**Hand-over after visit: sample transfer between vacuum chambers**

The customer builds surface-science systems. Their operators move samples between two chambers at about 10⁻¹⁰ mbar and work the sample holder at the far end. They need a hand-worked transfer rod with two concentric axes: one pushes and rolls the whole tool, the other works the mechanism inside it. Both must turn without end, independently. We expect 60 a year.

**What it must do**
- Travel: at least 270 mm, with 40 N available at the tool.
- Torque: 1.5 N m to roll the tool, 0.8 N m to work it. Rolling the tool must not disturb its setting.
- Tool and sample: 0.25 kg. Droop at full reach: 0.5 mm at most.
- Stay where it is left, in any attitude. Some rods stand upright.
- About 20 transfers a day, with no gas burst on moving. Leak rate below 10⁻⁹ mbar l/s.
- Bake at 200 °C, fully assembled.

**What it must fit**
- A DN40CF port. Retracted, it may reach 55 mm past the flange face, or the gate valve cannot close.
- Behind the flange face there are 620 mm free, within 50 mm of the port's axis.
- The port carries it, so 4.5 kg at most. A customer's prop screws into the rear end: M8 on the axis, 10 mm of thread.
- Existing tools. They seat on a Ø20 face with two Ø2.5 pins, 10 mm long, at 6 mm radius and 90° apart, each clamped by an M2.5 side screw 6 mm behind the face. The inner drive is Ø6, stands 15 mm ahead of that face, and has a flat 10 mm long, 5 mm across.

**Our side**
Works cost should stay under €2,500. We are a small machine shop for vacuum hardware. There is no money for dedicated tooling, and one fitter builds each rod.

## Design

## What the numbers ask for

I rate the rod above the request: 300 mm stroke, 50 N, 2 N m on the outer axis, 1 N m on the inner one, and 0.3 kg of tool and sample. The hard cases are:

- full reach, where the tool's seat lies about 336 mm ahead of the front support;
- an upright rod, whose moving weight tries to run down;
- the bake, which every part sees, inside and out.

## Getting three motions through the wall

| Option | At the brief's limits | Verdict |
|---|---|---|
| Bellows | Cannot twist without end. At 30 mm effective diameter, air pushes with 0.1 N/mm² × 707 mm² = 71 N, more than the 40 N wanted | Out |
| Sliding shaft seals | Each stroke carries gas in along the shaft | Out |
| Magnets through a closed tube | No moving seal and no air thrust; slips on overload | Chosen |

The vacuum wall is a flange, a Ø40 tube with a 1.5 mm wall and an end plug, joined by two welds. A carriage slides on the tube. Its front sleeve drives the outer shaft and its rear sleeve the inner one.

Each magnet ring has six poles. Two rings drive the outer axis and one the inner; all three share the thrust. The facing magnets are 4.6 mm apart. I estimate that they let go at 125 N, 3.1 N m and 1.7 N m, which must be tested. Arc magnets would follow the tube more closely, but they are ground to order. The cost aim decides for plain blocks in milled pockets.

Two separate carriages could drift apart along the tube. I tie the sleeves together with a ring threaded M48 × 1. A wave spring clamps the joint with 27 N, and its friction, about 0.35 N m, makes the rear sleeve follow the front one. The sleeves therefore keep step, but at 1.5 N m the outer shaft lags by about 10° and the inner one does not, so the tool's setting shifts.

## Carrying the tool at full reach

Two bearings inside the flange, 25 mm apart, would magnify their play about twelve times at 300 mm reach. Instead, a four-wheeled trolley runs in the tube with the rotors. At full stroke it is still 169 mm behind the front rollers, so its play is only doubled.

The outer shaft is a Ø20 tube with a Ø16 bore. The payload bends it by 3 N × 336² × 505 / (3 × 193,000 × 4,637) = 0.06 mm, and its own weight adds about half as much.

Three grooved rollers carry the shaft at the flange. Fixed rollers would skid when it turns, so their cage turns with it in a 25 × 37 × 7 ball bearing. Three more wheels, with 0.02 mm of play on the diameter, catch the cage as it tips.

Six of the ten wheels and rollers sit on eccentric axles with 0.2 mm throw. The fitter sets the play, and the lugs need no matching to a few hundredths.

## Staying put

Eight sprung PEEK pads press on the tube with about 35 N each, and with 31 N once they have bedded in. At a friction of 0.25 they then hold 8 × 31 × 0.25 = 62 N, against about 27 N of moving weight and payload; the hand works against the same drag. Springs of 0.8 mm wire would leave 18.5 N on a pad, and an upright rod would run down once friction fell below 0.18. Wire of 0.9 mm holds it down to 27 / (8 × 31) = 0.11.

A stiff tool needs a firmer hold, so a thumb screw presses a ninth pad. With 250 N on it, at a friction of 0.2, pad and bushes hold 100 N and the brake about 50 N more: 150 N, or 3 N m at the tube's 20 mm radius.

The screw head is only Ø12, which limits what fingers can put into the tube wall.

## Ending the stroke

PEEK discs stop the rod at both ends. They dish at about 1.5 kN/mm. With 1.6 kg of shafts, rotors, trolley and tool, a run-in at 0.3 m/s gives 0.3 × √(1.6 × 1.5 × 10⁶) ≈ 465 N.

From the flange face the length adds up to 30 mm of guide, 300 mm of stroke and 226 mm for stop collar, bare shaft, rotors, trolley, buffers and plug: 556 mm. The 46 mm of bare shaft between stop collar and rotor keep the trolley that much farther from the front rollers at full reach.

## Sixty a year, without tooling

Everything made here starts as bar, tube, pipe, sheet or wire.

| Pieces | Material | Making, and what it asks of the shape |
|---|---|---|
| Flange | 316LN | Turned; knife edge, race and bearing seat in one chucking, so all open to the front |
| Tube, plug | 316L | Drawn tube, honed; turned plug; equal walls at each weld |
| Shafts, nose, stop collar, spacers | 316L | Turned; shafts ground centreless, so one diameter end to end |
| Cage, trolley | 316L | Turned, then milled between the lugs |
| Pins, eccentric axles | 316L | Turned; sockets broached over a pilot hole |
| Rotors | 430 | Turned, with milled pockets; magnetic, to return the flux |
| Rotor covers | 316L | Thin tube, one rim rolled into a groove |
| Sleeves, caps, magnet frames | 6061-T6 | Turned, drilled; frames milled; sleeves and caps anodised black |
| Yokes, end plate | S235 | Turned, nickel plated |
| Shield ring | S235 | Laser-cut, nickel plated |
| Link ring | 304 | Turned, slotted |
| Buffers, bushes, washers, pads | PEEK | Turned; front buffer and bushes slit |
| Brake springs | 301 | Coiled |

The mass limit decides for aluminium outside. Those pieces fill about 200 cm³; in stainless steel they would add 1 kg and take the rod past 4.5 kg.

Bought parts are the samarium-cobalt blocks, dry stainless bearings with ceramic balls, screws, nuts, dowels, clips, snap rings, shims and the wave spring. Fasteners threaded into vacuum parts are silvered against galling.

## Building it from both ends

1. Weld flange and plug to the tube, leak test and clean.
2. Load the rotors and roll their covers on. Set the trolley wheels to the tube's bore.
3. Join rotors, trolley and shafts. Tighten the six screws in the front rotor's socket in turn, and true the outer shaft with a dial gauge to 0.2 mm of run-out at its front end. Add the stop collar, and slide all this in through the flange.
4. Set the guide on the rod's own shaft, snap it into the flange, then fit the nose.
5. Build the carriage and push it on over the plug until the magnets line up. Snap the circlip onto the plug behind it, and fit the thumb screw.
6. Test force, torques and stroke; bake; leak test again.

## Against the brief

| Target | Verdict |
|---|---|
| Travel 270 mm | Met: 300 mm between buffers |
| 40 N; 1.5 and 0.8 N m | To be tested; rated 50 N, 2 and 1 N m |
| Endless, independent turning | Met: no stop on either axis; the other sleeve is held or locked |
| Setting kept while rolling | Open: about 0.35 N m of friction joins the sleeves, but not the shafts. Ask the buyer whether the tools bear a 10° shift; if not, the front coupling must be stiffer. To be tested |
| 0.25 kg, droop 0.5 mm | To be tested: bending is about 0.1 mm. With one row of screws, 0.05 mm of play in the rotor's 18 mm socket could add about 0.4 mm; two rows of three, 9 mm apart, clamp the shaft square, and the run-out left in truing adds 0.04 mm. Half the wheels' play adds 2 × 0.02 + 3 × 0.015 = 0.09 mm, and that of the bearings and their fits about 0.1 mm: 0.33 mm in all. Not in it is the tube's line after welding, which counts double: beyond (0.5 − 0.33) / 2 = 0.08 mm at the trolley, the tube must be straightened |
| Stays where left | To be tested, level and upright: the bedded brake alone holds the 27 N of an upright rod down to a friction of 27 / (8 × 31) = 0.11, and the lock adds to it |
| 20 transfers a day, no gas burst | No moving seal; bearing life and gas to be tested |
| Leak rate | To be tested |
| 200 °C bake | Materials chosen for 230 °C; outgassing of PEEK and plated magnets to be tested, and the brake's hold afterwards, as PEEK creeps above 143 °C |
| DN40CF port | Met: Ø70 flange, six Ø6.7 holes on a 58.7 mm circle |
| 55 mm past the face | Met: 45.5 mm |
| 620 mm behind the face | Met: 556 mm |
| 50 mm about the axis | Met: about 44 mm over the thumb screw, lock open |
| 4.5 kg | Met: 3.8 kg |
| M8 prop, 10 mm of thread | Met: tapped 12 mm deep, 10 mm of it full thread |
| Existing tools | Met: seat, pins, side screws and drive as given |
| €2,500 | Not costed, which must be done before release; served by block magnets, stock bar and tube, and adjustable axles |

I accept the first two of these weak spots; the other three are open:

- The shafts lag the hand by about 2.5 mm at rated thrust and 13° at rated torque. Only the shift that this gives the tool's setting is still open, as the table says.
- At a friction of 0.2 the bedded brake steadies the outer axis with 1 N m, and the joint between the sleeves takes 0.35 N m of it. A tool that takes more than about 0.6 N m must be worked with the lock on.
- The inner axis has no lock, so the tool must hold itself. Ask the buyer if any tool springs back with more than the joint's 0.35 N m; it would need a lock.
- The aluminium sleeve grows in the bake and slackens the lock. An upright rod is baked on its lower stop. With the chamber below, that is full reach: the buyer must say whether it may stand so.
- A run-in at 0.5 m/s hits the rear bearing harder than it should often take. The rear buffer must be softened to about 0.5 kN/mm: 0.5 × √(1.6 × 0.5 × 10⁶) ≈ 450 N.

One I do not accept: with only the magnets and the friction of the pads to hold it, the carriage could be pulled off the closed end and drop on someone. A circlip in a groove round the end plug catches it 22 mm behind its place.

design.py (build123d, millimetres) builds the pieces and their assembly, and ends with product, the parts list, where each made piece names the folder of its shop programs. Its other words: bodies: what moves as one, the first standing still; joins: how the copies of a body hold; joints: a tree, each at 0 in the pose drawn; after: joints that move first; holds_by: the pair that keeps a setting, or hand, or load; stops: copies that meet at the end of a range; couples: gears, screws, belts and cables; order: each copy with the way it comes from, and how far; show: about six seconds of the product at work; stands: false if it is held, hung or bolted down; mounted: what a wall, door or bench holds; comes_out: pulls right out; part_of: the larger machine; carries: the load of its use; yearly: how many are made in a year; spec: the ratings, loads, sizes and flows of such a product; tools: tool points with their payload. Part 1 of 2:

FILE: design.py
"""Dual concentric axis transfer rod for ultra-high vacuum: DN40CF, 300 mm stroke, worked by hand through magnets."""
from math import cos, degrees, radians, sin, sqrt, tan

from build123d import *


# Stations (*_X) run along the rod from the flange face, positive into the chamber.
# A round piece has its axis along its own z, which points into the chamber; angles count from +y toward +z.

# ---- Ratings
STROKE = 300
LENGTH = STROKE + 256
THRUST_N, AXIS_1_NM, AXIS_2_NM = 50, 2, 1
PAYLOAD_KG = 0.3  # sample tool with its plate, estimated

# ---- Fits and edges
EDGE = 0.3
LEAD_IN = 0.5
PILOT_PLAY = 0.04  # on the diameter of a spigot
LOOSE_PLAY = 0.1
END_PLAY = 0.4  # along a stack of several pieces
SLIDE_FIT = 0.01  # dry bearings go on by hand: journals lie so much under their size (g5), and seats over it (G6)
BAKE_PLAY = 0.2  # at bakeout an aluminium frame outgrows its steel yoke by 0.13
PRESS = 0.02  # a dowel's hole is reamed so much under
PITCH = {2: 0.4, 2.5: 0.45, 3: 0.5, 4: 0.7, 5: 0.8, 8: 1.25}
TAP_DRILL = {2: 1.6, 2.5: 2.05, 3: 2.5, 4: 3.3, 5: 4.2, 8: 6.8}
DRILL_POINT = 118
SCREW_PLAY = 0.2  # close clearance holes, ISO 273

# Crowned wheels, grooved rollers, shims and the wave spring follow no standard: they are ordered by these sizes.
WHEEL_BORE, WHEEL_D, WHEEL_W, WHEEL_RING_D = WHEEL = 3, 8, 3, 4.8  # MR83ZZ
SMALL_BORE, SMALL_D, SMALL_W, SMALL_RING_D = SMALL_BEARING = 6, 13, 5, 8.2  # 686ZZ
LARGE_BORE, LARGE_D, LARGE_W, LARGE_RING_D = LARGE_BEARING = 12, 21, 5, 14.9  # 6801ZZ
GUIDE_BORE, GUIDE_D, GUIDE_W, GUIDE_RING_D = GUIDE_BEARING = 25, 37, 7, 28.5  # 6805, open
SMALL_RELIEF_D, LARGE_RELIEF_D = 10.5, 19  # shoulders that touch the outer ring only
JOURNAL_D, GUIDE_JOURNAL_D = LARGE_BORE - SLIDE_FIT, GUIDE_BORE - SLIDE_FIT
SMALL_SEAT_D, LARGE_SEAT_D, GUIDE_SEAT_D = SMALL_D + SLIDE_FIT, LARGE_D + SLIDE_FIT, GUIDE_D + SLIDE_FIT
RING_GAP, RING_EDGE = 0.1, 0.15
OUTER_RING_WALL = 0.8  # as a share of the inner ring's
CROWN_R, GROOVE_R = 17, 10.2  # treads that hug bore and shaft: about 470 MPa of contact, where 316L bears 600 in rolling
DOWEL_D, DOWEL_L = 2.5, 8  # ISO 2338
SHIM_D, SHIM_T = 4.5, 0.5
NUT_M, NUT_FLATS, NUT_H = 2, 4, 1.6  # ISO 4032
SET_SCREW_M, SET_SCREW_L, SET_SCREW_KEY = 3, 5, 1.5  # ISO 4026
DOG_SCREW_M, DOG_SCREW_L, DOG_SCREW_KEY, DOG_D, DOG_L = 4, 8, 2, 2.5, 2  # ISO 4028
CAP_SCREW_M, CAP_SCREW_HEAD_D, CAP_SCREW_KEY, CAP_SCREW_SOCKET_L = 2.5, 4.5, 2, 1.4  # ISO 4762
FRONT_SCREW_L, REAR_SCREW_L = 12, 20
SLEEVE_SCREW_M, SLEEVE_SCREW_L, SLEEVE_SCREW_HEAD_D = SLEEVE_SCREW = 3, 10, 5.6  # DIN 963
NOSE_SCREW_M, NOSE_SCREW_L, NOSE_SCREW_HEAD_D = NOSE_SCREW = 2.5, 6, 4.7  # DIN 963
PLATE_SCREW_M, PLATE_SCREW_L, PLATE_SCREW_HEAD_D = PLATE_SCREW = 2, 8, 3.8  # DIN 963
HEAD_RIM = 0.2
E_CLIP_GROOVE_D, E_CLIP_D, E_CLIP_T, E_CLIP_MOUTH = 5, 11, 0.7, 4.1  # DIN 6799
E_CLIP_GROOVE_W = E_CLIP_T + 0.05
CIRCLIP_GROOVE_D, CIRCLIP_T, CIRCLIP_BACK, CIRCLIP_LUG, CIRCLIP_EYE = CIRCLIP = 11.5, 1, 1.8, 3.3, 1.7  # DIN 471, shaft 12
CAGE_CLIP_GROOVE_D, CAGE_CLIP_T, CAGE_CLIP_BACK, CAGE_CLIP_LUG, CAGE_CLIP_EYE = CAGE_CLIP = 23.9, 1.2, 3, 4.4, 2  # DIN 471, shaft 25
PLUG_CLIP_GROOVE_D, PLUG_CLIP_T, PLUG_CLIP_BACK, PLUG_CLIP_LUG, PLUG_CLIP_EYE = PLUG_CLIP = 37.5, 1.75, 4.4, 6, 2.5  # DIN 471, shaft 40
CIRCLIP_GROOVE_W, CAGE_CLIP_GROOVE_W, PLUG_CLIP_GROOVE_W = CIRCLIP_T + LOOSE_PLAY, CAGE_CLIP_T + LOOSE_PLAY, PLUG_CLIP_T + LOOSE_PLAY
SNAP_GROOVE_D, SNAP_T, SNAP_BACK, SNAP_GAP = 38.2, 1.5, 2.3, 5  # SB 37 for bores, 38.8 across when free
SNAP_GROOVE_W = SNAP_T + LOOSE_PLAY
THUMB_SCREW_M, THUMB_SCREW_L, THUMB_HEAD_D, THUMB_HEAD_H, KNURL_COUNT, KNURL_DEPTH = 5, 16, 12, 6, 30, 0.4
WAVE_D, WAVE_BORE, WAVE_T, WAVES, WAVE_GAP_ANGLE = 53.4, 48.6, 0.4, 4, 6
WAVE_FREE_H, WAVE_H = 2.9, 1.2  # 16 N/mm, so 27 N as fitted; it may be pressed flat

# ---- Flange: DN40CF (ISO 3669)
FLANGE_D, FLANGE_T, FLANGE_CHAMFER = 70, 12.7, 0.6
AXIS_Z = FLANGE_D / 2
BOLT_COUNT, BOLT_CIRCLE, BOLT_HOLE_D, BOLT_ANGLE = 6, 58.7, 6.7, 90
RECESS_D, RECESS_FLOOR = 48.3, 1.2
KNIFE_D, KNIFE_DEPTH, KNIFE_OUTER_ANGLE, KNIFE_INNER_ANGLE = 41.9, 0.65, 20, 70
KNIFE_ROOT_D = 47.2  # the grooving tip leaves a flat at the wall, 0.6 below the crushed gasket
RECESS_WALL = KNIFE_DEPTH + (KNIFE_ROOT_D - KNIFE_D) / 2 * tan(radians(KNIFE_OUTER_ANGLE))
KNIFE_FOOT_D = KNIFE_D - 2 * (RECESS_FLOOR - KNIFE_DEPTH) / tan(radians(KNIFE_INNER_ANGLE))
LEAK_GROOVE_R, LEAK_GROOVE_DEPTH = 2, 1
LEAK_GROOVE_ANGLES = (0, 180)
COLLAR_D, COLLAR_X = 43, -29
RACE_D = 40
RACE_X, GUIDE_SEAT_X = -10.5, -14.5  # a 20 degree cone between race and bearing seat leads in the trolley and the snap rings

# ---- Tube and end plug
TUBE_D = 40
TUBE_BORE = 37
SEAM_X = -40  # the flange ends in a weld neck of the tube's section, which keeps the seam 15 from the bearing seat; dressed flush
THROAT_D, MOUTH_L = 37.6, 10  # neck and tube are coned, so that the seam and its shrinkage stay clear of the trolley
PLUG_L = 20
PLUG_FLOOR = 16  # above it stands a weld lip of the tube's own section
PLUG_CLIP_Z = 4.5  # a circlip round the solid end catches the carriage if it is pulled off its magnets
SUPPORT_M, SUPPORT_DEPTH, SUPPORT_DRILLED = 8, 12, 14  # M8 support thread, blind: 10 of full thread and the tap's lead
TUBE_X = PLUG_L - LENGTH
TUBE_L = SEAM_X - TUBE_X

# ---- Shafts and nose
OUTER_D, OUTER_END_X = 20, 17.5
TRACK_D = OUTER_D - SLIDE_FIT  # the guide rollers run on it: ground centreless to g5, so it varies by 0.009 at most
OUTER_BORE = 16
INNER_D, INNER_END_X = 6, 45.5
REAR_STOP_X = PLUG_FLOOR - LENGTH
INNER_X = REAR_STOP_X + 1  # stays clear of the plug
FLAT_L, FLAT_ACROSS = 10, 5
REAR_FLAT_L = 10  # under the rear rotor's screws
NEAR_SIDE, FAR_SIDE, UNDERSIDE = 180, 0, 270
VENT_D, VENT_X = 6, 7.5
REAR_VENT_D, REAR_VENT_XS = 4, (-370, -350)  # behind the rollers' track
DOG_HOLE_D = DOG_D + SCREW_PLAY  # rotor and stop collar are pinned by their screws' points
NOSE_L, NOSE_BORE = 13, 7
NOSE_SEAT_D, NOSE_SEAT_L = 16.5, 23  # bored in the outer shaft
NOSE_SPIGOT_D, NOSE_SPIGOT_L, NOSE_RELIEF_L = NOSE_SEAT_D - PILOT_PLAY, 22, 1.5
NOSE_SCREW_R = OUTER_D / 2 - 0.3
TOOL_PIN_D, TOOL_PIN_R, TOOL_SCREW_M, TOOL_SCREW_Z = 2.5, 6, 2.5, 7
TOOL_PIN_DEPTH = 10
TOOL_ANGLES = (NEAR_SIDE, UNDERSIDE)

# ---- Axles. Wheels on riveted pins are the datum; those on eccentric axles are set to a running play at the tightest place of their track.
LUG_W, WHEEL_SLOT_W = 10, WHEEL_W + 2 * (SHIM_T + LOOSE_PLAY)
CHEEK_T = (LUG_W - WHEEL_SLOT_W) / 2
PIN_D, PIN_HEAD_D, PIN_HEAD_H, PIN_HOLLOW_D = WHEEL_BORE, 3.6, 0.5, 2
AXLE_THROW, AXLE_HEAD_D, AXLE_TIP_L, AXLE_THREAD_L = 0.2, 4, 2.2, 3
AXLE_TIP_Z = -LUG_W / 2 - AXLE_TIP_L
AXLE_KEY, AXLE_SOCKET_L, AXLE_PILOT_D, AXLE_PILOT_L = 1.5, 1.5, 1.55, 2

# ---- Front guide: three rollers carry the shaft. Their cage turns in a ball bearing that sits in the flange between two snap rings;
# three wheels, set just clear of a race that is bored in one pass with that seat, catch the cage as it tips under load.
THIRDS = (0, 120, 240)
SET_ROLLER_ANGLES, FIXED_ROLLER_ANGLES = THIRDS[:1], THIRDS[1:]
WHEEL_ANGLES = (60, 180, 300)
RACE_PLAY = 0.02  # on the diameter
WHEEL_R, ROLLER_R = (RACE_D - RACE_PLAY - WHEEL_D) / 2, (OUTER_D + WHEEL_D) / 2
CAGE_D, CAGE_BORE, CAGE_FRONT_X = 38.4, 22, -2
CAGE_L, CAGE_SHOULDER_Z, CAGE_WEB_Z, ROLLER_Z = 28, 12, 18.5, 24.6  # from the cage's tail
CAGE_X, CAGE_FACE_Z, CAGE_CLIP_Z = CAGE_FRONT_X - CAGE_L, CAGE_WEB_Z + CHEEK_T, CAGE_SHOULDER_Z - GUIDE_W
CAGE_NECK_D, ROLLER_SLOT_DEPTH = 27, 8.2
NOTCH_W, NOTCH_R, NOTCH_ANGLES = 5, 16.3, (30, 90, 150, 210, 270, 330)  # pass the gas, and the tools for the front snap ring
GUIDE_BEARING_X = CAGE_X + CAGE_CLIP_Z
SNAP_XS = (GUIDE_BEARING_X - SNAP_T, GUIDE_BEARING_X + GUIDE_W)
SNAP_GROOVE_XS = (GUIDE_BEARING_X - SNAP_GROOVE_W, GUIDE_BEARING_X + GUIDE_W)

# ---- Stroke stops. Each is a PEEK disc that dishes, at about 1.5 kN/mm: a run-in at 0.3 m/s gives under 500 N.
FRONT_BUFFER_D, FRONT_BUFFER_BORE, BUFFER_T, BUFFER_SLIT = 32.8, 20.3, 2.5, 3
FRONT_BUFFER_X = CAGE_X - STROKE - BUFFER_T
STOP_D, STOP_L, STOP_SCREW_Z, HUB_BORE = 35, 13.5, 4.5, OUTER_D + PILOT_PLAY
STOP_HOLLOW_D, STOP_HOLLOW_Z, STOP_LEDGE_Z = 30.5, 8.5, 9.5
STOP_GROOVE_D, STOP_GROOVE_W, STOP_LIP_D = 33.4, 3, 32
STOP_X = FRONT_BUFFER_X - STOP_LEDGE_Z
REAR_BUFFER_D, REAR_BUFFER_HOLLOW_D, REAR_BUFFER_BORE, REAR_BUFFER_L, REAR_BUFFER_PLAY = 34, 30, 6.2, 5.5, 0.2

# ---- Carriage, outside
FRONT_D, CAP_CHAMFER, CAP_BORE = 69, 4.5, 41
CARRIAGE_X = -394
FRONT_CAP_L, FRONT_SLEEVE_L, REAR_CAP_L = 10.5, 63, 22
FRONT_CAP_X = CARRIAGE_X - FRONT_CAP_L
FRONT_SLEEVE_X = FRONT_CAP_X - FRONT_SLEEVE_L
REAR_CAP_X = FRONT_SLEEVE_X - REAR_CAP_L
CAP_SCREW_R, CAP_SCREW_ANGLES = 32, (90, 210, 330)
CAP_HOLE_D, CAP_COUNTERBORE_D, FRONT_COUNTERBORE, REAR_COUNTERBORE = 2.7, 6, 5, 8
CAP_THREAD_DEPTH, CAP_DRILLED = 8, 10
REAR_D, REAR_SLEEVE_L, SLEEVE_GAP, PLATE_T = 62, 35.5, 0.5, 2
REAR_SLEEVE_X = REAR_CAP_X - SLEEVE_GAP - REAR_SLEEVE_L
SLEEVE_SCREW_Z, SLEEVE_SCREW_ANGLES = REAR_SLEEVE_L - 4, (60, 180, 300)
SLEEVE_SCREW_R = REAR_D / 2 - 0.15

# ---- Magnetic couplings: samarium cobalt, poles alternating round each ring and from ring to ring
# With blocks of 1.05 T they let go at an estimated 125 N, 3.1 N m (axis 1) and 1.7 N m (axis 2).
# At the rated thrust the shafts lag by about 2.5 mm, and at the rated torques by about 13 degrees.
POLE_ANGLES = (0, 60, 120, 180, 240, 300)
FRONT_RING_XS, REAR_RING_XS = (-446, -423), (-508,)
MAGNET_L = 20
INNER_MAGNET_W, INNER_MAGNET_T, INNER_MAGNET_R = 10, 4, 12.6
OUTER_MAGNET_W, OUTER_MAGNET_T, OUTER_MAGNET_R = 12, 5, 21.2
POCKET_PLAY = 0.2
POCKET_EAR_D, POCKET_EAR_INSET = 4, 1.3  # reliefs for the blocks' corners

# ---- Carriage, inside
SLEEVE_BORE, FRAME_SEAT_D, FRAME_BORE = 59, 54, 40.8
FRAME_D = FRAME_SEAT_D - LOOSE_PLAY
YOKE_D, YOKE_BORE = SLEEVE_BORE - LOOSE_PLAY, FRAME_D + BAKE_PLAY
YOKE_MOUTH_D, YOKE_MOUTH_L = 57.3, 6  # a cone that presses the brake springs in as the front yoke slides on
CAP_SPIGOT_D, CAP_SPIGOT_L = SLEEVE_BORE - LOOSE_PLAY, 2  # with room for the anodising
SHIELD_D, SHIELD_BORE, SHIELD_T = 58.5, 42, 1.5
BUSH_SEAT_D, BUSH_SEAT_L = 44, 5
BUSH_D, BUSH_BORE, BUSH_L = BUSH_SEAT_D - PILOT_PLAY, 40.2, BUSH_SEAT_L - LOOSE_PLAY
BUSH_SLIT = 2  # takes up the PEEK's growth at bakeout
FRONT_FRAME_X = FRONT_SLEEVE_X + CAP_SPIGOT_L + SHIELD_T
FRONT_FRAME_L = FRONT_CAP_X - CAP_SPIGOT_L - END_PLAY - FRONT_FRAME_X
RIB_R, DOWEL_ANGLES, DOWEL_SLIP_D, DOWEL_HOLE_DEPTH = 24.5, (90, 270), 2.6, 6
REAR_YOKE_SEAT_L = 28
REAR_YOKE_L = REAR_YOKE_SEAT_L - END_PLAY
PLATE_SCREW_ANGLES, PLATE_THREAD_DEPTH, PLATE_DRILLED = CAP_SCREW_ANGLES, 7, 8.5
NECK_D, NECK_PITCH, NECK_THREAD_L, NECK_CHAMFER = 48, 1, 11, 0.7  # M48 x 1
LINK_ROOM_D, LINK_LIP_BORE, LINK_LIP_L = 55.5, 49.5, 7
WASHER_D, WASHER_BORE, WASHER_T = 54, 48.2, 1.5
LINK_LIP_Z = WASHER_T - SLEEVE_GAP
LINK_D, LINK_THREAD_L, LINK_RELIEF_D, LINK_RELIEF_L, LINK_FACE_T = 54, 7, 48.4, 2.5, 3
LINK_L = LINK_THREAD_L + LINK_RELIEF_L + LINK_FACE_T
LINK_SLOT_W, LINK_SLOT_DEPTH = 4, 1.5
WASHER_XS = (REAR_CAP_X - SLEEVE_GAP, REAR_CAP_X - SLEEVE_GAP + WASHER_T + LINK_LIP_L)
LINK_X = WASHER_XS[1] + WASHER_T + WAVE_H
REAR_FRAME_L = LINK_X + LINK_L - LINK_FACE_T - REAR_SLEEVE_X

# ---- Friction brake: eight sprung pads in the front magnet frame press on the tube with 35 N each, and 31 N once bedded in
BRAKE_XS, BRAKE_ANGLES = FRONT_RING_XS, (30, 150, 210, 330)
PAD_D, PAD_L, PAD_BORE, PAD_FLOOR, PAD_FACE_D, PAD_RAMP = 8, 6, 5.8, 1.5, 5.6, 0.7
PAD_COLLAR_D, PAD_COLLAR_Z, PAD_TRAVEL = 9.6, 4.5, 0.5  # the collar keeps the pad in when the carriage is off the tube
PAD_GUIDE_D, PAD_ROOM_D, PAD_ROOM_R = 8.2, 10, TUBE_D / 2 + PAD_COLLAR_Z - PAD_TRAVEL
SPRING_WIRE, SPRING_D, SPRING_COILS, SPRING_FREE_L, SPRING_L = 0.9, 5.6, 3, 7.3, 5.4  # from the pad's floor to the yoke; 18.4 N/mm

# ---- Lock for stroke and axis 1: a thumb screw in the front sleeve's far side presses a ninth pad on the tube
# Its head is small, so that fingers give 250 N (400 at most) and cannot dent the tube.
LOCK_X, LOCK_ANGLE = sum(BRAKE_XS) / 2, BRAKE_ANGLES[-1]
THUMB_SCREW_X, YOKE_HOLE_D = LOCK_X + END_PLAY / 2, 7  # the screw stands in the middle of the frame's end play

# ---- Rotors and trolley
ROTOR_D, COVER_BORE, DRUM_MARGIN, RIM_MARGIN, DRUM_LAND = 36, 35, 5, 6, 1
COVER_SEAT_D, COVER_SEAT_L = COVER_BORE - PILOT_PLAY, 1.5
RIM_GROOVE_D, RIM_GROOVE_W = 33.8, 2  # behind the drum's shoulder; the cover's rim is rolled into it
COVER_WALL = (ROTOR_D - COVER_BORE) / 2
COVER_VENT_D, COVER_VENT_ANGLES = 4, (90, 270)
WAIST_D = 29  # the magnets stand proud of the iron, which would short them
FRONT_ROTOR_X = FRONT_RING_XS[0] - MAGNET_L / 2 - DRUM_MARGIN
REAR_ROTOR_X = REAR_RING_XS[0] - MAGNET_L / 2 - DRUM_MARGIN
REAR_COVER_L = DRUM_MARGIN + MAGNET_L + RIM_MARGIN
FRONT_COVER_L = REAR_COVER_L + FRONT_RING_XS[1] - FRONT_RING_XS[0]
FRONT_DRUM_L, REAR_DRUM_L = FRONT_COVER_L + DRUM_LAND, REAR_COVER_L + DRUM_LAND
FRONT_HUB_D, FRONT_HUB_L = 32, 18
REAR_HUB_D, REAR_HUB_BORE, REAR_HUB_SCREW_ZS = 15, INNER_D + PILOT_PLAY / 2, (-3.3, -8.2)
REAR_HUB_L = REAR_ROTOR_X - REAR_STOP_X - REAR_BUFFER_L
REAR_FLAT_X = REAR_ROTOR_X - REAR_HUB_L / 2
OUTER_X = FRONT_ROTOR_X + FRONT_DRUM_L
OUTER_L, INNER_L = OUTER_END_X - OUTER_X, INNER_END_X - INNER_X
DOG_SCREW_XS = (OUTER_X + FRONT_HUB_L / 4, OUTER_X + FRONT_HUB_L * 3 / 4, STOP_X + STOP_SCREW_Z)  # two rows hold the shaft square in the rotor
JOURNAL_BORE, SHOULDER_L, SPACER_D, JOURNAL_TAIL, CIRCLIP_ROOM = 7, 2, 14.5, 2.5, 4
TROLLEY_L, TROLLEY_HUB_D, TROLLEY_LUG_L, TROLLEY_SLOT_L, TROLLEY_FILLET = 22, 24, 14, 10, 3
TROLLEY_ANGLES, TROLLEY_WHEEL_R = (0, 90, 180, 270), (TUBE_BORE - WHEEL_D) / 2
SET_WHEEL_ANGLES, FIXED_WHEEL_ANGLES = TROLLEY_ANGLES[:2], TROLLEY_ANGLES[2:]
TROLLEY_X = FRONT_ROTOR_X - SHOULDER_L - TROLLEY_L
LARGE_XS = (TROLLEY_X + TROLLEY_L - LARGE_W, TROLLEY_X, REAR_ROTOR_X + REAR_DRUM_L - LARGE_W)
SMALL_XS = (OUTER_X - SMALL_W, OUTER_END_X - NOSE_SPIGOT_L)
NOSE_FLOAT = 0.5  # the nose bearing takes no thrust: it floats between its shoulder and an E-clip
E_CLIP_XS = (OUTER_X, SMALL_XS[1] - NOSE_FLOAT - E_CLIP_T, REAR_STOP_X + REAR_BUFFER_L - BUFFER_T - REAR_BUFFER_PLAY - E_CLIP_T)
CIRCLIP_Z = LARGE_XS[2] - LOOSE_PLAY - FRONT_ROTOR_X
SPACER_BORE = LARGE_BORE + LOOSE_PLAY
LONG_SPACER_L = TROLLEY_L - 2 * LARGE_W
SHORT_SPACER_L = LARGE_XS[1] - LARGE_XS[2] - LARGE_W

UP = (Align.CENTER, Align.CENTER, Align.MIN)
DOWN = (Align.CENTER, Align.CENTER, Align.MAX)
FLIP = Rot(180, 0, 0)


# ---- Places

def station(x):
    """A round piece's place on the rod's axis."""
    return Plane((x, 0, AXIS_Z), x_dir=(0, 1, 0), z_dir=(1, 0, 0)).location


def axial(r, z, angles, back=False):
    """Places on a circle, their z along the axis (or against it)."""
    return [Rot(0, 0, a) * Pos(r, 0, z) * (FLIP if back else Location()) for a in angles]


def radial(r, z, angles):
    """Places on a circle, their z pointing outward and their x along the axis."""
    return [Rot(0, 0, a) * Pos(r, 0, z) * Rot(0, 90, 0) for a in angles]


def tangential(r, z, angles):
    """Places on a circle, their z along its tangent."""
    return [Rot(0, 0, a) * Pos(r, 0, z) * Rot(-90, 0, 0) for a in angles]


# ---- Sketches and features that several pieces share

def half_section(*corners):
    """Half the section of a turned piece, from (diameter, z) corners."""
    with BuildSketch(Plane.XZ) as section:
        with BuildLine():
            Polyline([(d / 2, z) for d, z in corners], close=True)
        make_face()
    return section.sketch


def rims(piece, *circles):
    """The round edges of a piece at the given (diameter, z)."""
    return [e for e in piece.edges().filter_by(GeomType.CIRCLE)
            if any(abs(2 * e.radius - d) < 1e-4 and (e.arc_center - Vector(0, 0, z)).length < 1e-4 for d, z in circles)]


def blind_hole(d, depth, thread=0, thread_depth=0):
    """The room of a drilled hole with its point, below z = 0, tapped at its mouth if a thread is given."""
    point = d / 2 / tan(radians(DRILL_POINT / 2))
    with BuildPart() as hole:
        revolve(half_section((0, 0), (d, 0), (d, -depth), (0, -depth - point)), Axis.Z)
        if thread:
            Cylinder(thread / 2, thread_depth, align=DOWN)
    return hole.part


def countersunk_hole(screw, depth):
    """The room of a clearance hole with a 90 degree seat for a head whose top lies at z = 0."""
    m, _, head_d = screw
    clear, mouth = m + SCREW_PLAY, head_d + 2 * (HEAD_RIM + LEAD_IN)
    with BuildPart() as hole:
        revolve(half_section((0, LEAD_IN), (mouth, LEAD_IN), (clear, LEAD_IN - (mouth - clear) / 2), (clear, -depth), (0, -depth)), Axis.Z)
    return hole.part


def magnet_pocket(width, thickness):
    """The room of one magnet above its floor at z = 0, with relieved corners."""
    long, wide = MAGNET_L + POCKET_PLAY, width + POCKET_PLAY
    with BuildPart() as pocket:
        with BuildSketch():
            Rectangle(long, wide)
            with GridLocations(long - 2 * POCKET_EAR_INSET, wide - 2 * POCKET_EAR_INSET, 2, 2):
                Circle(POCKET_EAR_D / 2)
        extrude(amount=2 * thickness)
    return pocket.part


def brake_pocket():
    """The room of one brake pad, with the seat of its collar at z = 0."""
    with BuildPart() as pocket:
        Cylinder(PAD_ROOM_D / 2, PAD_L, align=UP)
        Cylinder(PAD_GUIDE_D / 2, PAD_L, align=DOWN)
    return pocket.part


def eccentric_hole():
    """The room of an eccentric axle in a lug: its head in one cheek, its tail in the other."""
    with BuildPart() as hole:
        Cylinder(AXLE_HEAD_D / 2, LUG_W / 2 + LEAD_IN, align=UP)
        Cylinder(NUT_M / 2, LUG_W / 2 + LEAD_IN, align=DOWN)
    return hole.part


def waist(cover_length):
    """The corners of a rotor's drum under its cover: two seats with the waist between, then the groove for the cover's rim."""
    groove = cover_length - RIM_GROOVE_W
    far = groove - COVER_SEAT_L
    return [(COVER_SEAT_D, 0), (COVER_SEAT_D, COVER_SEAT_L), (WAIST_D, COVER_SEAT_L), (WAIST_D, far), (COVER_SEAT_D, far),
            (COVER_SEAT_D, groove), (RIM_GROOVE_D, groove), (RIM_GROOVE_D, cover_length)]


def ring(outside, bore, length, edge=0.0):
    with BuildPart() as piece:
        with BuildSketch():
            Circle(outside / 2)
            Circle(bore / 2, mode=Mode.SUBTRACT)
        extrude(amount=length)
        if edge:
            chamfer(piece.edges().filter_by(GeomType.CIRCLE), edge)
    return piece.part


def slit_ring(outside, bore, length, slit, edge=0.0):
    whole = ring(outside, bore, length, edge)
    with BuildPart() as piece:
        add(whole)
        with Locations(radial(0, length / 2, [UNDERSIDE])):
            Box(2 * length, slit, outside, align=UP, mode=Mode.SUBTRACT)
    return piece.part


# ---- Vacuum envelope

def make_flange():
    with BuildPart() as flange:
        revolve(half_section(
            (RECESS_D, 0), (FLANGE_D, 0), (FLANGE_D, -FLANGE_T), (COLLAR_D, -FLANGE_T), (COLLAR_D, COLLAR_X),
            (TUBE_D, COLLAR_X), (TUBE_D, SEAM_X), (THROAT_D, SEAM_X), (GUIDE_SEAT_D, SEAM_X + MOUTH_L),
            (GUIDE_SEAT_D, GUIDE_SEAT_X), (RACE_D, RACE_X), (RACE_D, -RECESS_FLOOR),
            (KNIFE_FOOT_D, -RECESS_FLOOR), (KNIFE_D, -KNIFE_DEPTH), (KNIFE_ROOT_D, -RECESS_WALL), (RECESS_D, -RECESS_WALL)), Axis.Z)
        chamfer(rims(flange, (FLANGE_D, 0), (FLANGE_D, -FLANGE_T)), FLANGE_CHAMFER)
        chamfer(rims(flange, (COLLAR_D, COLLAR_X)), EDGE)
        chamfer(rims(flange, (RACE_D, -RECESS_FLOOR)), RING_EDGE)
        fillet(rims(flange, (COLLAR_D, -FLANGE_T), (TUBE_D, COLLAR_X)), LEAD_IN)
        with Locations([(0, 0, x) for x in SNAP_GROOVE_XS]):
            Cylinder(SNAP_GROOVE_D / 2, SNAP_GROOVE_W, align=UP, mode=Mode.SUBTRACT)
        with PolarLocations(BOLT_CIRCLE / 2, BOLT_COUNT, BOLT_ANGLE):
            Hole(BOLT_HOLE_D / 2)
        with Locations(radial(RECESS_D / 2 - LEAD_IN, LEAK_GROOVE_R - LEAK_GROOVE_DEPTH, LEAK_GROOVE_ANGLES)):  # lead test gas to the gasket
            Cylinder(LEAK_GROOVE_R, FLANGE_D / 2, align=UP, mode=Mode.SUBTRACT)
    return flange.part


def make_tube():
    with BuildPart() as tube:
        revolve(half_section((TUBE_BORE, 0), (TUBE_D, 0), (TUBE_D, TUBE_L), (THROAT_D, TUBE_L), (TUBE_BORE, TUBE_L - MOUTH_L)), Axis.Z)
    return tube.part


def make_end_plug():
    with BuildPart() as plug:
        revolve(half_section((0, 0), (TUBE_D, 0), (TUBE_D, PLUG_L), (TUBE_BORE, PLUG_L), (TUBE_BORE, PLUG_FLOOR), (0, PLUG_FLOOR)), Axis.Z)
        chamfer(rims(plug, (TUBE_D, 0)), EDGE)
        fillet(rims(plug, (TUBE_BORE, PLUG_FLOOR)), LEAD_IN)
        with BuildSketch(Plane.XY.offset(PLUG_CLIP_Z)):
            Circle(TUBE_D)
            Circle(PLUG_CLIP_GROOVE_D / 2, mode=Mode.SUBTRACT)
        extrude(amount=PLUG_CLIP_GROOVE_W, mode=Mode.SUBTRACT)
        Cylinder(TAP_DRILL[SUPPORT_M] / 2, SUPPORT_DRILLED, align=UP, mode=Mode.SUBTRACT)  # flat-bottomed, to leave the vacuum its wall
        Cylinder(SUPPORT_M / 2, SUPPORT_DEPTH, align=UP, mode=Mode.SUBTRACT)
    return plug.part


# ---- Front guide

def make_guide_cage():
    stepped_hole = eccentric_hole()
    with BuildPart() as cage:
        revolve(half_section((CAGE_BORE, 0), (GUIDE_JOURNAL_D, 0), (GUIDE_JOURNAL_D, CAGE_SHOULDER_Z), (CAGE_NECK_D, CAGE_SHOULDER_Z),
                             (CAGE_NECK_D, CAGE_WEB_Z), (CAGE_D, CAGE_WEB_Z), (CAGE_D, CAGE_L), (CAGE_BORE, CAGE_L)), Axis.Z)
        chamfer(rims(cage, (GUIDE_JOURNAL_D, 0), (CAGE_D, CAGE_WEB_Z), (CAGE_D, CAGE_L)), EDGE)
        with BuildSketch(Plane.XY.offset(CAGE_CLIP_Z)):
            Circle(GUIDE_BORE)
            Circle(CAGE_CLIP_GROOVE_D / 2, mode=Mode.SUBTRACT)
        extrude(amount=-CAGE_CLIP_GROOVE_W, mode=Mode.SUBTRACT)
        with BuildSketch(Plane.XY.offset(CAGE_FACE_Z)):  # the front is milled down to the web, which leaves the roller lugs
            Circle(CAGE_D)
            with PolarLocations(ROLLER_R, len(THIRDS)):
                Rectangle(CAGE_D - CAGE_BORE, LUG_W, mode=Mode.SUBTRACT)
        extrude(amount=CAGE_L, mode=Mode.SUBTRACT)
        with BuildSketch():
            with Locations(axial(NOTCH_R + NOTCH_W / 2, 0, NOTCH_ANGLES)):
                SlotCenterToCenter(NOTCH_W, NOTCH_W)
        extrude(amount=CAGE_L, mode=Mode.SUBTRACT)
        with Locations(axial(ROLLER_R, CAGE_L - ROLLER_SLOT_DEPTH, THIRDS)):
            Box(CAGE_D - CAGE_BORE, WHEEL_SLOT_W, CAGE_L, align=UP, mode=Mode.SUBTRACT)
        with Locations(tangential(ROLLER_R, ROLLER_Z, FIXED_ROLLER_ANGLES)):
            Cylinder(PIN_D / 2, 2 * LUG_W, mode=Mode.SUBTRACT)
        with Locations(tangential(ROLLER_R, ROLLER_Z, SET_ROLLER_ANGLES)):
            add(stepped_hole, mode=Mode.SUBTRACT)
        with Locations(axial(WHEEL_R, CAGE_FACE_Z, WHEEL_ANGLES)):
            Hole(NUT_M / 2)
    return cage.part


def axle_pin(tail_d, tail_l):
    """A headed pin through a lug, with a hollow tail."""
    shank, cheek = PIN_D - SLIDE_FIT, LUG_W / 2
    hollow = blind_hole(PIN_HOLLOW_D, tail_l)
    with BuildPart() as pin:
        Cylinder(shank / 2, LUG_W)
        with Locations((0, 0, cheek)):
            Cylinder(PIN_HEAD_D / 2, PIN_HEAD_H, align=UP)
        with Locations(Pos(0, 0, -cheek - tail_l) * FLIP):
            Cylinder(tail_d / 2, tail_l, align=DOWN)
            add(hollow, mode=Mode.SUBTRACT)
    return pin.part


def make_axle_pin():
    """As fitted: the tail is rolled out to the size of the head."""
    return axle_pin(PIN_HEAD_D, PIN_HEAD_H)


def make_eccentric_axle():
    """Head and tail are in line, the wheel's seat between them is not. The nut draws the seat's end onto one cheek, and leaves the wheel free."""
    pilot = blind_hole(AXLE_PILOT_D, AXLE_PILOT_L)
    with BuildPart() as axle:
        with Locations((0, AXLE_THROW, 0)):
            Cylinder((PIN_D - SLIDE_FIT) / 2, WHEEL_SLOT_W)
        with Locations((0, 0, WHEEL_SLOT_W / 2)):
            Cylinder((AXLE_HEAD_D - SLIDE_FIT) / 2, CHEEK_T, align=UP)
        with Locations((0, 0, -WHEEL_SLOT_W / 2)):
            Cylinder((NUT_M - SLIDE_FIT) / 2, CHEEK_T + AXLE_TIP_L, align=DOWN)
        chamfer(rims(axle, (AXLE_HEAD_D - SLIDE_FIT, LUG_W / 2), (NUT_M - SLIDE_FIT, AXLE_TIP_Z)), EDGE)
        with Locations((0, 0, LUG_W / 2)):
            add(pilot, mode=Mode.SUBTRACT)
        extrude(hexagon(AXLE_KEY, LUG_W / 2), amount=-AXLE_SOCKET_L, mode=Mode.SUBTRACT)
    return axle.part


# ---- Shafts

def make_outer_shaft():
    seat = countersunk_hole(NOSE_SCREW, NOSE_SCREW_L)
    with BuildPart() as shaft:
        revolve(half_section((OUTER_BORE, 0), (TRACK_D, 0), (TRACK_D, OUTER_L), (NOSE_SEAT_D, OUTER_L),
                             (NOSE_SEAT_D, OUTER_L - NOSE_SEAT_L), (OUTER_BORE, OUTER_L - NOSE_SEAT_L)), Axis.Z)
        chamfer(rims(shaft, (TRACK_D, 0), (OUTER_BORE, 0), (NOSE_SEAT_D, OUTER_L)), EDGE)
        with Locations(radial(0, VENT_X - OUTER_X, [NEAR_SIDE])):
            Cylinder(VENT_D / 2, OUTER_D, align=UP, mode=Mode.SUBTRACT)
        with Locations(radial(NOSE_SCREW_R, VENT_X - OUTER_X, [FAR_SIDE])):
            add(seat, mode=Mode.SUBTRACT)
        for x in REAR_VENT_XS:
            with Locations(radial(0, x - OUTER_X, [NEAR_SIDE])):
                Cylinder(REAR_VENT_D / 2, 2 * OUTER_D, mode=Mode.SUBTRACT)
        for x in DOG_SCREW_XS:
            with Locations(radial(0, x - OUTER_X, THIRDS)):
                Cylinder(DOG_HOLE_D / 2, OUTER_D, align=UP, mode=Mode.SUBTRACT)
    return shaft.part


def make_nose():
    seat_end = SMALL_W - NOSE_SPIGOT_L
    pin_hole = blind_hole(TOOL_PIN_D, TOOL_PIN_DEPTH)
    with BuildPart() as nose:
        revolve(half_section(
            (NOSE_BORE, NOSE_L), (OUTER_D, NOSE_L), (OUTER_D, 0), (NOSE_SPIGOT_D, 0), (NOSE_SPIGOT_D, -NOSE_SPIGOT_L),
            (SMALL_SEAT_D, -NOSE_SPIGOT_L), (SMALL_SEAT_D, seat_end), (SMALL_RELIEF_D, seat_end),
            (SMALL_RELIEF_D, seat_end + NOSE_RELIEF_L), (NOSE_BORE, seat_end + NOSE_RELIEF_L)), Axis.Z)
        chamfer(rims(nose, (OUTER_D, NOSE_L), (NOSE_SPIGOT_D, -NOSE_SPIGOT_L), (SMALL_SEAT_D, -NOSE_SPIGOT_L)), EDGE)
        with Locations(radial(0, VENT_X - OUTER_END_X, [NEAR_SIDE])):
            Cylinder(VENT_D / 2, OUTER_D, align=UP, mode=Mode.SUBTRACT)
        with Locations(radial(0, VENT_X - OUTER_END_X, [FAR_SIDE])):
            Cylinder(NOSE_SCREW_M / 2, OUTER_D, align=UP, mode=Mode.SUBTRACT)
        with Locations(axial(TOOL_PIN_R, NOSE_L, TOOL_ANGLES)):  # for the sample tool's two pins
            add(pin_hole, mode=Mode.SUBTRACT)
        with Locations(radial(0, TOOL_SCREW_Z, TOOL_ANGLES)):  # for the tool's set screws, run through to vent the pin holes
            Cylinder(TOOL_SCREW_M / 2, OUTER_D, align=UP, mode=Mode.SUBTRACT)
    return nose.part


def make_stop_collar():
    with BuildPart() as collar:
        revolve(half_section((HUB_BORE, 0), (STOP_D, 0), (STOP_D, STOP_L), (STOP_LIP_D, STOP_L), (STOP_LIP_D, STOP_LEDGE_Z),
                             (STOP_HOLLOW_D, STOP_LEDGE_Z), (STOP_HOLLOW_D, STOP_HOLLOW_Z), (HUB_BORE, STOP_HOLLOW_Z)), Axis.Z)
        chamfer(rims(collar, (HUB_BORE, 0), (STOP_D, 0), (STOP_D, STOP_L), (STOP_LIP_D, STOP_L)), EDGE)
        with Locations((0, 0, STOP_LEDGE_Z)):
            Cylinder(STOP_GROOVE_D / 2, STOP_GROOVE_W, align=UP, mode=Mode.SUBTRACT)
        with Locations(radial(0, STOP_SCREW_Z, THIRDS)):
            Cylinder(DOG_SCREW_M / 2, STOP_D, align=UP, mode=Mode.SUBTRACT)
    return collar.part


def make_front_buffer():
    """Snaps into the stop collar, where the shaft keeps it spread. It lies on its rim, and the cage's tail meets it near the bore."""
    return slit_ring(FRONT_BUFFER_D, FRONT_BUFFER_BORE, BUFFER_T, BUFFER_SLIT)


def make_rear_buffer():
    """Its rim meets the end plug, and the rear rotor's hub bears on its middle."""
    with BuildPart() as buffer:
        Cylinder(REAR_BUFFER_D / 2, REAR_BUFFER_L, align=UP)
        Cylinder(REAR_BUFFER_HOLLOW_D / 2, REAR_BUFFER_L - BUFFER_T, align=UP, mode=Mode.SUBTRACT)
        Hole(REAR_BUFFER_BORE / 2)
        chamfer(rims(buffer, (REAR_BUFFER_D, 0)), EDGE)
    return buffer.part


def make_inner_shaft():
    with BuildPart() as shaft:
        Cylinder((INNER_D - SLIDE_FIT) / 2, INNER_L, align=UP)
        chamfer(shaft.edges().filter_by(GeomType.CIRCLE), EDGE)
        for x in E_CLIP_XS:
            with BuildSketch(Plane.XY.offset(x + E_CLIP_T / 2 - INNER_X)):
                Circle(INNER_D)
                Circle(E_CLIP_GROOVE_D / 2, mode=Mode.SUBTRACT)
            extrude(amount=E_CLIP_GROOVE_W / 2, both=True, mode=Mode.SUBTRACT)
        for middle, flat in ((INNER_L, 2 * FLAT_L), (REAR_FLAT_X - INNER_X, REAR_FLAT_L)):
            with Locations(radial(FLAT_ACROSS - INNER_D / 2, middle, [NEAR_SIDE])):
                Box(flat, INNER_D, INNER_D, align=UP, mode=Mode.SUBTRACT)
    return shaft.part


# ---- Rotors and trolley

def make_front_rotor():
    top, seat, tail = FRONT_DRUM_L + FRONT_HUB_L, FRONT_DRUM_L - SMALL_W, CIRCLIP_Z - JOURNAL_TAIL
    step = (SMALL_RELIEF_D - JOURNAL_BORE) / 2 / tan(radians(DRILL_POINT / 2))
    pocket = magnet_pocket(INNER_MAGNET_W, INNER_MAGNET_T)
    with BuildPart() as rotor:
        revolve(half_section(
            (JOURNAL_BORE, tail), (JOURNAL_D, tail), (JOURNAL_D, -SHOULDER_L), (SPACER_D, -SHOULDER_L), (SPACER_D, 0),
            *waist(FRONT_COVER_L), (ROTOR_D, FRONT_COVER_L), (ROTOR_D, FRONT_DRUM_L),
            (FRONT_HUB_D, FRONT_DRUM_L), (FRONT_HUB_D, top), (HUB_BORE, top), (HUB_BORE, FRONT_DRUM_L),
            (SMALL_SEAT_D, FRONT_DRUM_L), (SMALL_SEAT_D, seat), (SMALL_RELIEF_D, seat),
            (SMALL_RELIEF_D, DRUM_MARGIN), (JOURNAL_BORE, DRUM_MARGIN - step)), Axis.Z)
        chamfer(rims(rotor, (JOURNAL_D, tail), (FRONT_HUB_D, top), (HUB_BORE, top), (SMALL_SEAT_D, FRONT_DRUM_L), (ROTOR_D, FRONT_DRUM_L)), EDGE)
        with BuildSketch(Plane.XY.offset(CIRCLIP_Z)):
            Circle(LARGE_BORE)
            Circle(CIRCLIP_GROOVE_D / 2, mode=Mode.SUBTRACT)
        extrude(amount=-CIRCLIP_GROOVE_W, mode=Mode.SUBTRACT)
        for x in FRONT_RING_XS:
            with Locations(radial(INNER_MAGNET_R, x - FRONT_ROTOR_X, POLE_ANGLES)):
                add(pocket, mode=Mode.SUBTRACT)
        for x in DOG_SCREW_XS[:2]:
            with Locations(radial(0, x - FRONT_ROTOR_X, THIRDS)):
                Cylinder(DOG_SCREW_M / 2, FRONT_HUB_D, align=UP, mode=Mode.SUBTRACT)
    return rotor.part


def make_rear_rotor():
    seat = REAR_DRUM_L - LARGE_W
    pocket = magnet_pocket(INNER_MAGNET_W, INNER_MAGNET_T)
    with BuildPart() as rotor:
        revolve(half_section(
            (REAR_HUB_BORE, -REAR_HUB_L), (REAR_HUB_D, -REAR_HUB_L), (REAR_HUB_D, 0), *waist(REAR_COVER_L),
            (ROTOR_D, REAR_COVER_L), (ROTOR_D, REAR_DRUM_L), (LARGE_SEAT_D, REAR_DRUM_L), (LARGE_SEAT_D, seat),
            (LARGE_RELIEF_D, seat), (LARGE_RELIEF_D, seat - CIRCLIP_ROOM), (REAR_HUB_BORE, seat - CIRCLIP_ROOM)), Axis.Z)
        chamfer(rims(rotor, (REAR_HUB_D, -REAR_HUB_L), (ROTOR_D, REAR_DRUM_L), (LARGE_SEAT_D, REAR_DRUM_L), (REAR_HUB_BORE, seat - CIRCLIP_ROOM)), EDGE)
        with Locations(radial(INNER_MAGNET_R, REAR_RING_XS[0] - REAR_ROTOR_X, POLE_ANGLES)):
            add(pocket, mode=Mode.SUBTRACT)
        for z in REAR_HUB_SCREW_ZS:
            with Locations(radial(0, z, [NEAR_SIDE])):
                Cylinder(SET_SCREW_M / 2, REAR_HUB_D, align=UP, mode=Mode.SUBTRACT)
    return rotor.part


def rotor_cover(length, rim_bore=RIM_GROOVE_D):
    """A thin, vented sleeve that cages the magnets. Its front rim is rolled into the drum's groove, which holds it both ways;
    the rear end slides on its seat as the cover outgrows the iron at bakeout."""
    bend, rim_d = length - RIM_GROOVE_W, rim_bore + 2 * COVER_WALL
    floor = bend + (COVER_BORE - RIM_GROOVE_D) / 2
    with BuildPart() as cover:
        revolve(half_section((COVER_BORE, 0), (ROTOR_D, 0), (ROTOR_D, bend + COVER_WALL / 2), (rim_d, floor + COVER_WALL / 2), (rim_d, length),
                             (rim_bore, length), (rim_bore, floor), (COVER_BORE, bend)), Axis.Z)
        chamfer(rims(cover, (rim_bore, length)), RING_EDGE)
        with Locations(radial(0, length / 2, COVER_VENT_ANGLES)):
            Cylinder(COVER_VENT_D / 2, ROTOR_D, align=UP, mode=Mode.SUBTRACT)
    return cover.part


def make_front_cover():
    return rotor_cover(FRONT_COVER_L)


def make_rear_cover():
    return rotor_cover(REAR_COVER_L)


def make_trolley():
    middle, stepped_hole = TROLLEY_L / 2, eccentric_hole()
    with BuildPart() as trolley:
        Cylinder(TROLLEY_HUB_D / 2, TROLLEY_L, align=UP)
        with BuildSketch(Plane.XY.offset(middle)) as star:  # four lugs; gas passes between them
            for angle in TROLLEY_ANGLES[:2]:
                Rectangle(TUBE_D, LUG_W, rotation=angle)
            Circle(ROTOR_D / 2, mode=Mode.INTERSECT)
            Circle(TROLLEY_HUB_D / 2)
            roots = [v for e in star.edges().filter_by(GeomType.LINE) for v in e.vertices() if Vector(v).length < TROLLEY_WHEEL_R]
            fillet(roots, TROLLEY_FILLET)
        extrude(amount=TROLLEY_LUG_L / 2, both=True)
        Hole(LARGE_RELIEF_D / 2)
        with Locations((0, 0, 0), (0, 0, TROLLEY_L - LARGE_W)):
            Cylinder(LARGE_SEAT_D / 2, LARGE_W, align=UP, mode=Mode.SUBTRACT)
        chamfer(rims(trolley, (LARGE_SEAT_D, 0), (LARGE_SEAT_D, TROLLEY_L)), EDGE)
        with BuildSketch(*[Plane(place) for place in radial(0, middle, TROLLEY_ANGLES)]):
            SlotOverall(TROLLEY_SLOT_L, WHEEL_SLOT_W)
        extrude(amount=ROTOR_D, mode=Mode.SUBTRACT)
        with Locations(tangential(TROLLEY_WHEEL_R, middle, FIXED_WHEEL_ANGLES)):
            Cylinder(PIN_D / 2, LUG_W + 2 * LEAD_IN, mode=Mode.SUBTRACT)
        with Locations(tangential(TROLLEY_WHEEL_R, middle, SET_WHEEL_ANGLES)):
            add(stepped_hole, mode=Mode.SUBTRACT)
    return trolley.part


def make_long_spacer():
    return ring(SPACER_D, SPACER_BORE, LONG_SPACER_L, RING_EDGE)


def make_short_spacer():
    return ring(SPACER_D, SPACER_BORE, SHORT_SPACER_L, RING_EDGE)


# ---- Front sleeve: stroke and axis 1

def make_front_sleeve():
    thread = blind_hole(TAP_DRILL[CAP_SCREW_M], CAP_DRILLED, CAP_SCREW_M, CAP_THREAD_DEPTH)
    with BuildPart() as sleeve:
        Cylinder(FRONT_D / 2, FRONT_SLEEVE_L, align=UP)
        Hole(SLEEVE_BORE / 2)
        chamfer(sleeve.edges().filter_by(GeomType.CIRCLE), RING_EDGE)
        with Locations(axial(CAP_SCREW_R, FRONT_SLEEVE_L, CAP_SCREW_ANGLES) + axial(CAP_SCREW_R, 0, CAP_SCREW_ANGLES, back=True)):
            add(thread, mode=Mode.SUBTRACT)
        with Locations(radial(0, THUMB_SCREW_X - FRONT_SLEEVE_X, [LOCK_ANGLE])):
            Cylinder(THUMB_SCREW_M / 2, FRONT_D, align=UP, mode=Mode.SUBTRACT)
    return sleeve.part


def make_front_cap():
    seat = BUSH_SEAT_L - CAP_SPIGOT_L
    dowel_hole = blind_hole(DOWEL_D - PRESS, DOWEL_HOLE_DEPTH)
    with BuildPart() as cap:
        revolve(half_section((CAP_BORE, FRONT_CAP_L), (FRONT_D, FRONT_CAP_L), (FRONT_D, 0), (CAP_SPIGOT_D, 0), (CAP_SPIGOT_D, -CAP_SPIGOT_L),
                             (BUSH_SEAT_D, -CAP_SPIGOT_L), (BUSH_SEAT_D, seat), (CAP_BORE, seat)), Axis.Z)
        chamfer(rims(cap, (FRONT_D, FRONT_CAP_L)), CAP_CHAMFER)
        chamfer(rims(cap, (CAP_SPIGOT_D, -CAP_SPIGOT_L), (BUSH_SEAT_D, -CAP_SPIGOT_L)), EDGE)
        with Locations(axial(CAP_SCREW_R, FRONT_CAP_L, CAP_SCREW_ANGLES)):
            CounterBoreHole(CAP_HOLE_D / 2, CAP_COUNTERBORE_D / 2, FRONT_COUNTERBORE)
        with Locations(axial(RIB_R, -CAP_SPIGOT_L, DOWEL_ANGLES, back=True)):
            add(dowel_hole, mode=Mode.SUBTRACT)
    return cap.part


def make_rear_cap():
    top, thrust_face = REAR_CAP_L + CAP_SPIGOT_L, LINK_LIP_Z + LINK_LIP_L
    with BuildPart() as cap:
        revolve(half_section((LINK_ROOM_D, 0), (FRONT_D, 0), (FRONT_D, REAR_CAP_L), (CAP_SPIGOT_D, REAR_CAP_L), (CAP_SPIGOT_D, top),
                             (LINK_ROOM_D, top), (LINK_ROOM_D, thrust_face), (LINK_LIP_BORE, thrust_face),
                             (LINK_LIP_BORE, LINK_LIP_Z), (LINK_ROOM_D, LINK_LIP_Z)), Axis.Z)
        chamfer(rims(cap, (FRONT_D, 0)), CAP_CHAMFER)
        chamfer(rims(cap, (CAP_SPIGOT_D, top)), EDGE)
        with Locations(axial(CAP_SCREW_R, 0, CAP_SCREW_ANGLES, back=True)):
            CounterBoreHole(CAP_HOLE_D / 2, CAP_COUNTERBORE_D / 2, REAR_COUNTERBORE)
    return cap.part

def make_front_frame():
    pocket, brake = magnet_pocket(OUTER_MAGNET_W, OUTER_MAGNET_T), brake_pocket()
    dowel_hole = blind_hole(DOWEL_SLIP_D, DOWEL_HOLE_DEPTH)
    with BuildPart() as frame:
        revolve(half_section((BUSH_SEAT_D, 0), (FRAME_D, 0), (FRAME_D, FRONT_FRAME_L), (FRAME_BORE, FRONT_FRAME_L),
                             (FRAME_BORE, BUSH_SEAT_L), (BUSH_SEAT_D, BUSH_SEAT_L)), Axis.Z)
        chamfer(rims(frame, (BUSH_SEAT_D, 0), (FRAME_D, 0), (FRAME_D, FRONT_FRAME_L)), EDGE)
        for x in FRONT_RING_XS:
            with Locations(radial(OUTER_MAGNET_R, x - FRONT_FRAME_X, POLE_ANGLES)):
                add(pocket, mode=Mode.SUBTRACT)
        for x in BRAKE_XS:
            with Locations(radial(PAD_ROOM_R, x - FRONT_FRAME_X, BRAKE_ANGLES)):
                add(brake, mode=Mode.SUBTRACT)
        with Locations(radial(PAD_ROOM_R, LOCK_X - FRONT_FRAME_X, [LOCK_ANGLE])):
            add(brake, mode=Mode.SUBTRACT)
        with Locations(axial(RIB_R, FRONT_FRAME_L, DOWEL_ANGLES)):
            add(dowel_hole, mode=Mode.SUBTRACT)
    return frame.part


def make_front_yoke():
    with BuildPart() as yoke:
        revolve(half_section((YOKE_MOUTH_D, 0), (YOKE_D, 0), (YOKE_D, FRONT_FRAME_L), (YOKE_BORE, FRONT_FRAME_L), (YOKE_BORE, YOKE_MOUTH_L)), Axis.Z)
        chamfer(rims(yoke, (YOKE_D, 0), (YOKE_D, FRONT_FRAME_L), (YOKE_BORE, FRONT_FRAME_L)), EDGE)
        with Locations(radial(0, LOCK_X - FRONT_FRAME_X, [LOCK_ANGLE])):  # between the magnet rings, where the yoke carries least flux
            Cylinder(YOKE_HOLE_D / 2, YOKE_D, align=UP, mode=Mode.SUBTRACT)
    return yoke.part


def make_shield_ring():
    return ring(SHIELD_D, SHIELD_BORE, SHIELD_T)


def make_slide_bush():
    return slit_ring(BUSH_D, BUSH_BORE, BUSH_L, BUSH_SLIT, EDGE)


def make_brake_pad():
    with BuildPart() as pad:
        revolve(half_section((0, 0), (PAD_FACE_D, 0), (PAD_D, PAD_RAMP), (PAD_D, PAD_COLLAR_Z), (PAD_COLLAR_D, PAD_COLLAR_Z),
                             (PAD_COLLAR_D, PAD_L), (PAD_BORE, PAD_L), (PAD_BORE, PAD_FLOOR), (0, PAD_FLOOR)), Axis.Z)
    return pad.part


def make_brake_spring():
    return ring(SPRING_D, SPRING_D - 2 * SPRING_WIRE, SPRING_L)


# ---- Rear sleeve: axis 2

def make_rear_sleeve():
    seat = countersunk_hole(SLEEVE_SCREW, SLEEVE_SCREW_L)
    with BuildPart() as sleeve:
        revolve(half_section((SLEEVE_BORE, 0), (REAR_D, 0), (REAR_D, REAR_SLEEVE_L), (FRAME_SEAT_D, REAR_SLEEVE_L),
                             (FRAME_SEAT_D, REAR_YOKE_SEAT_L), (SLEEVE_BORE, REAR_YOKE_SEAT_L)), Axis.Z)
        chamfer(rims(sleeve, (REAR_D, REAR_SLEEVE_L), (SLEEVE_BORE, 0)), EDGE)
        with Locations(radial(SLEEVE_SCREW_R, SLEEVE_SCREW_Z, SLEEVE_SCREW_ANGLES)):
            add(seat, mode=Mode.SUBTRACT)
    return sleeve.part
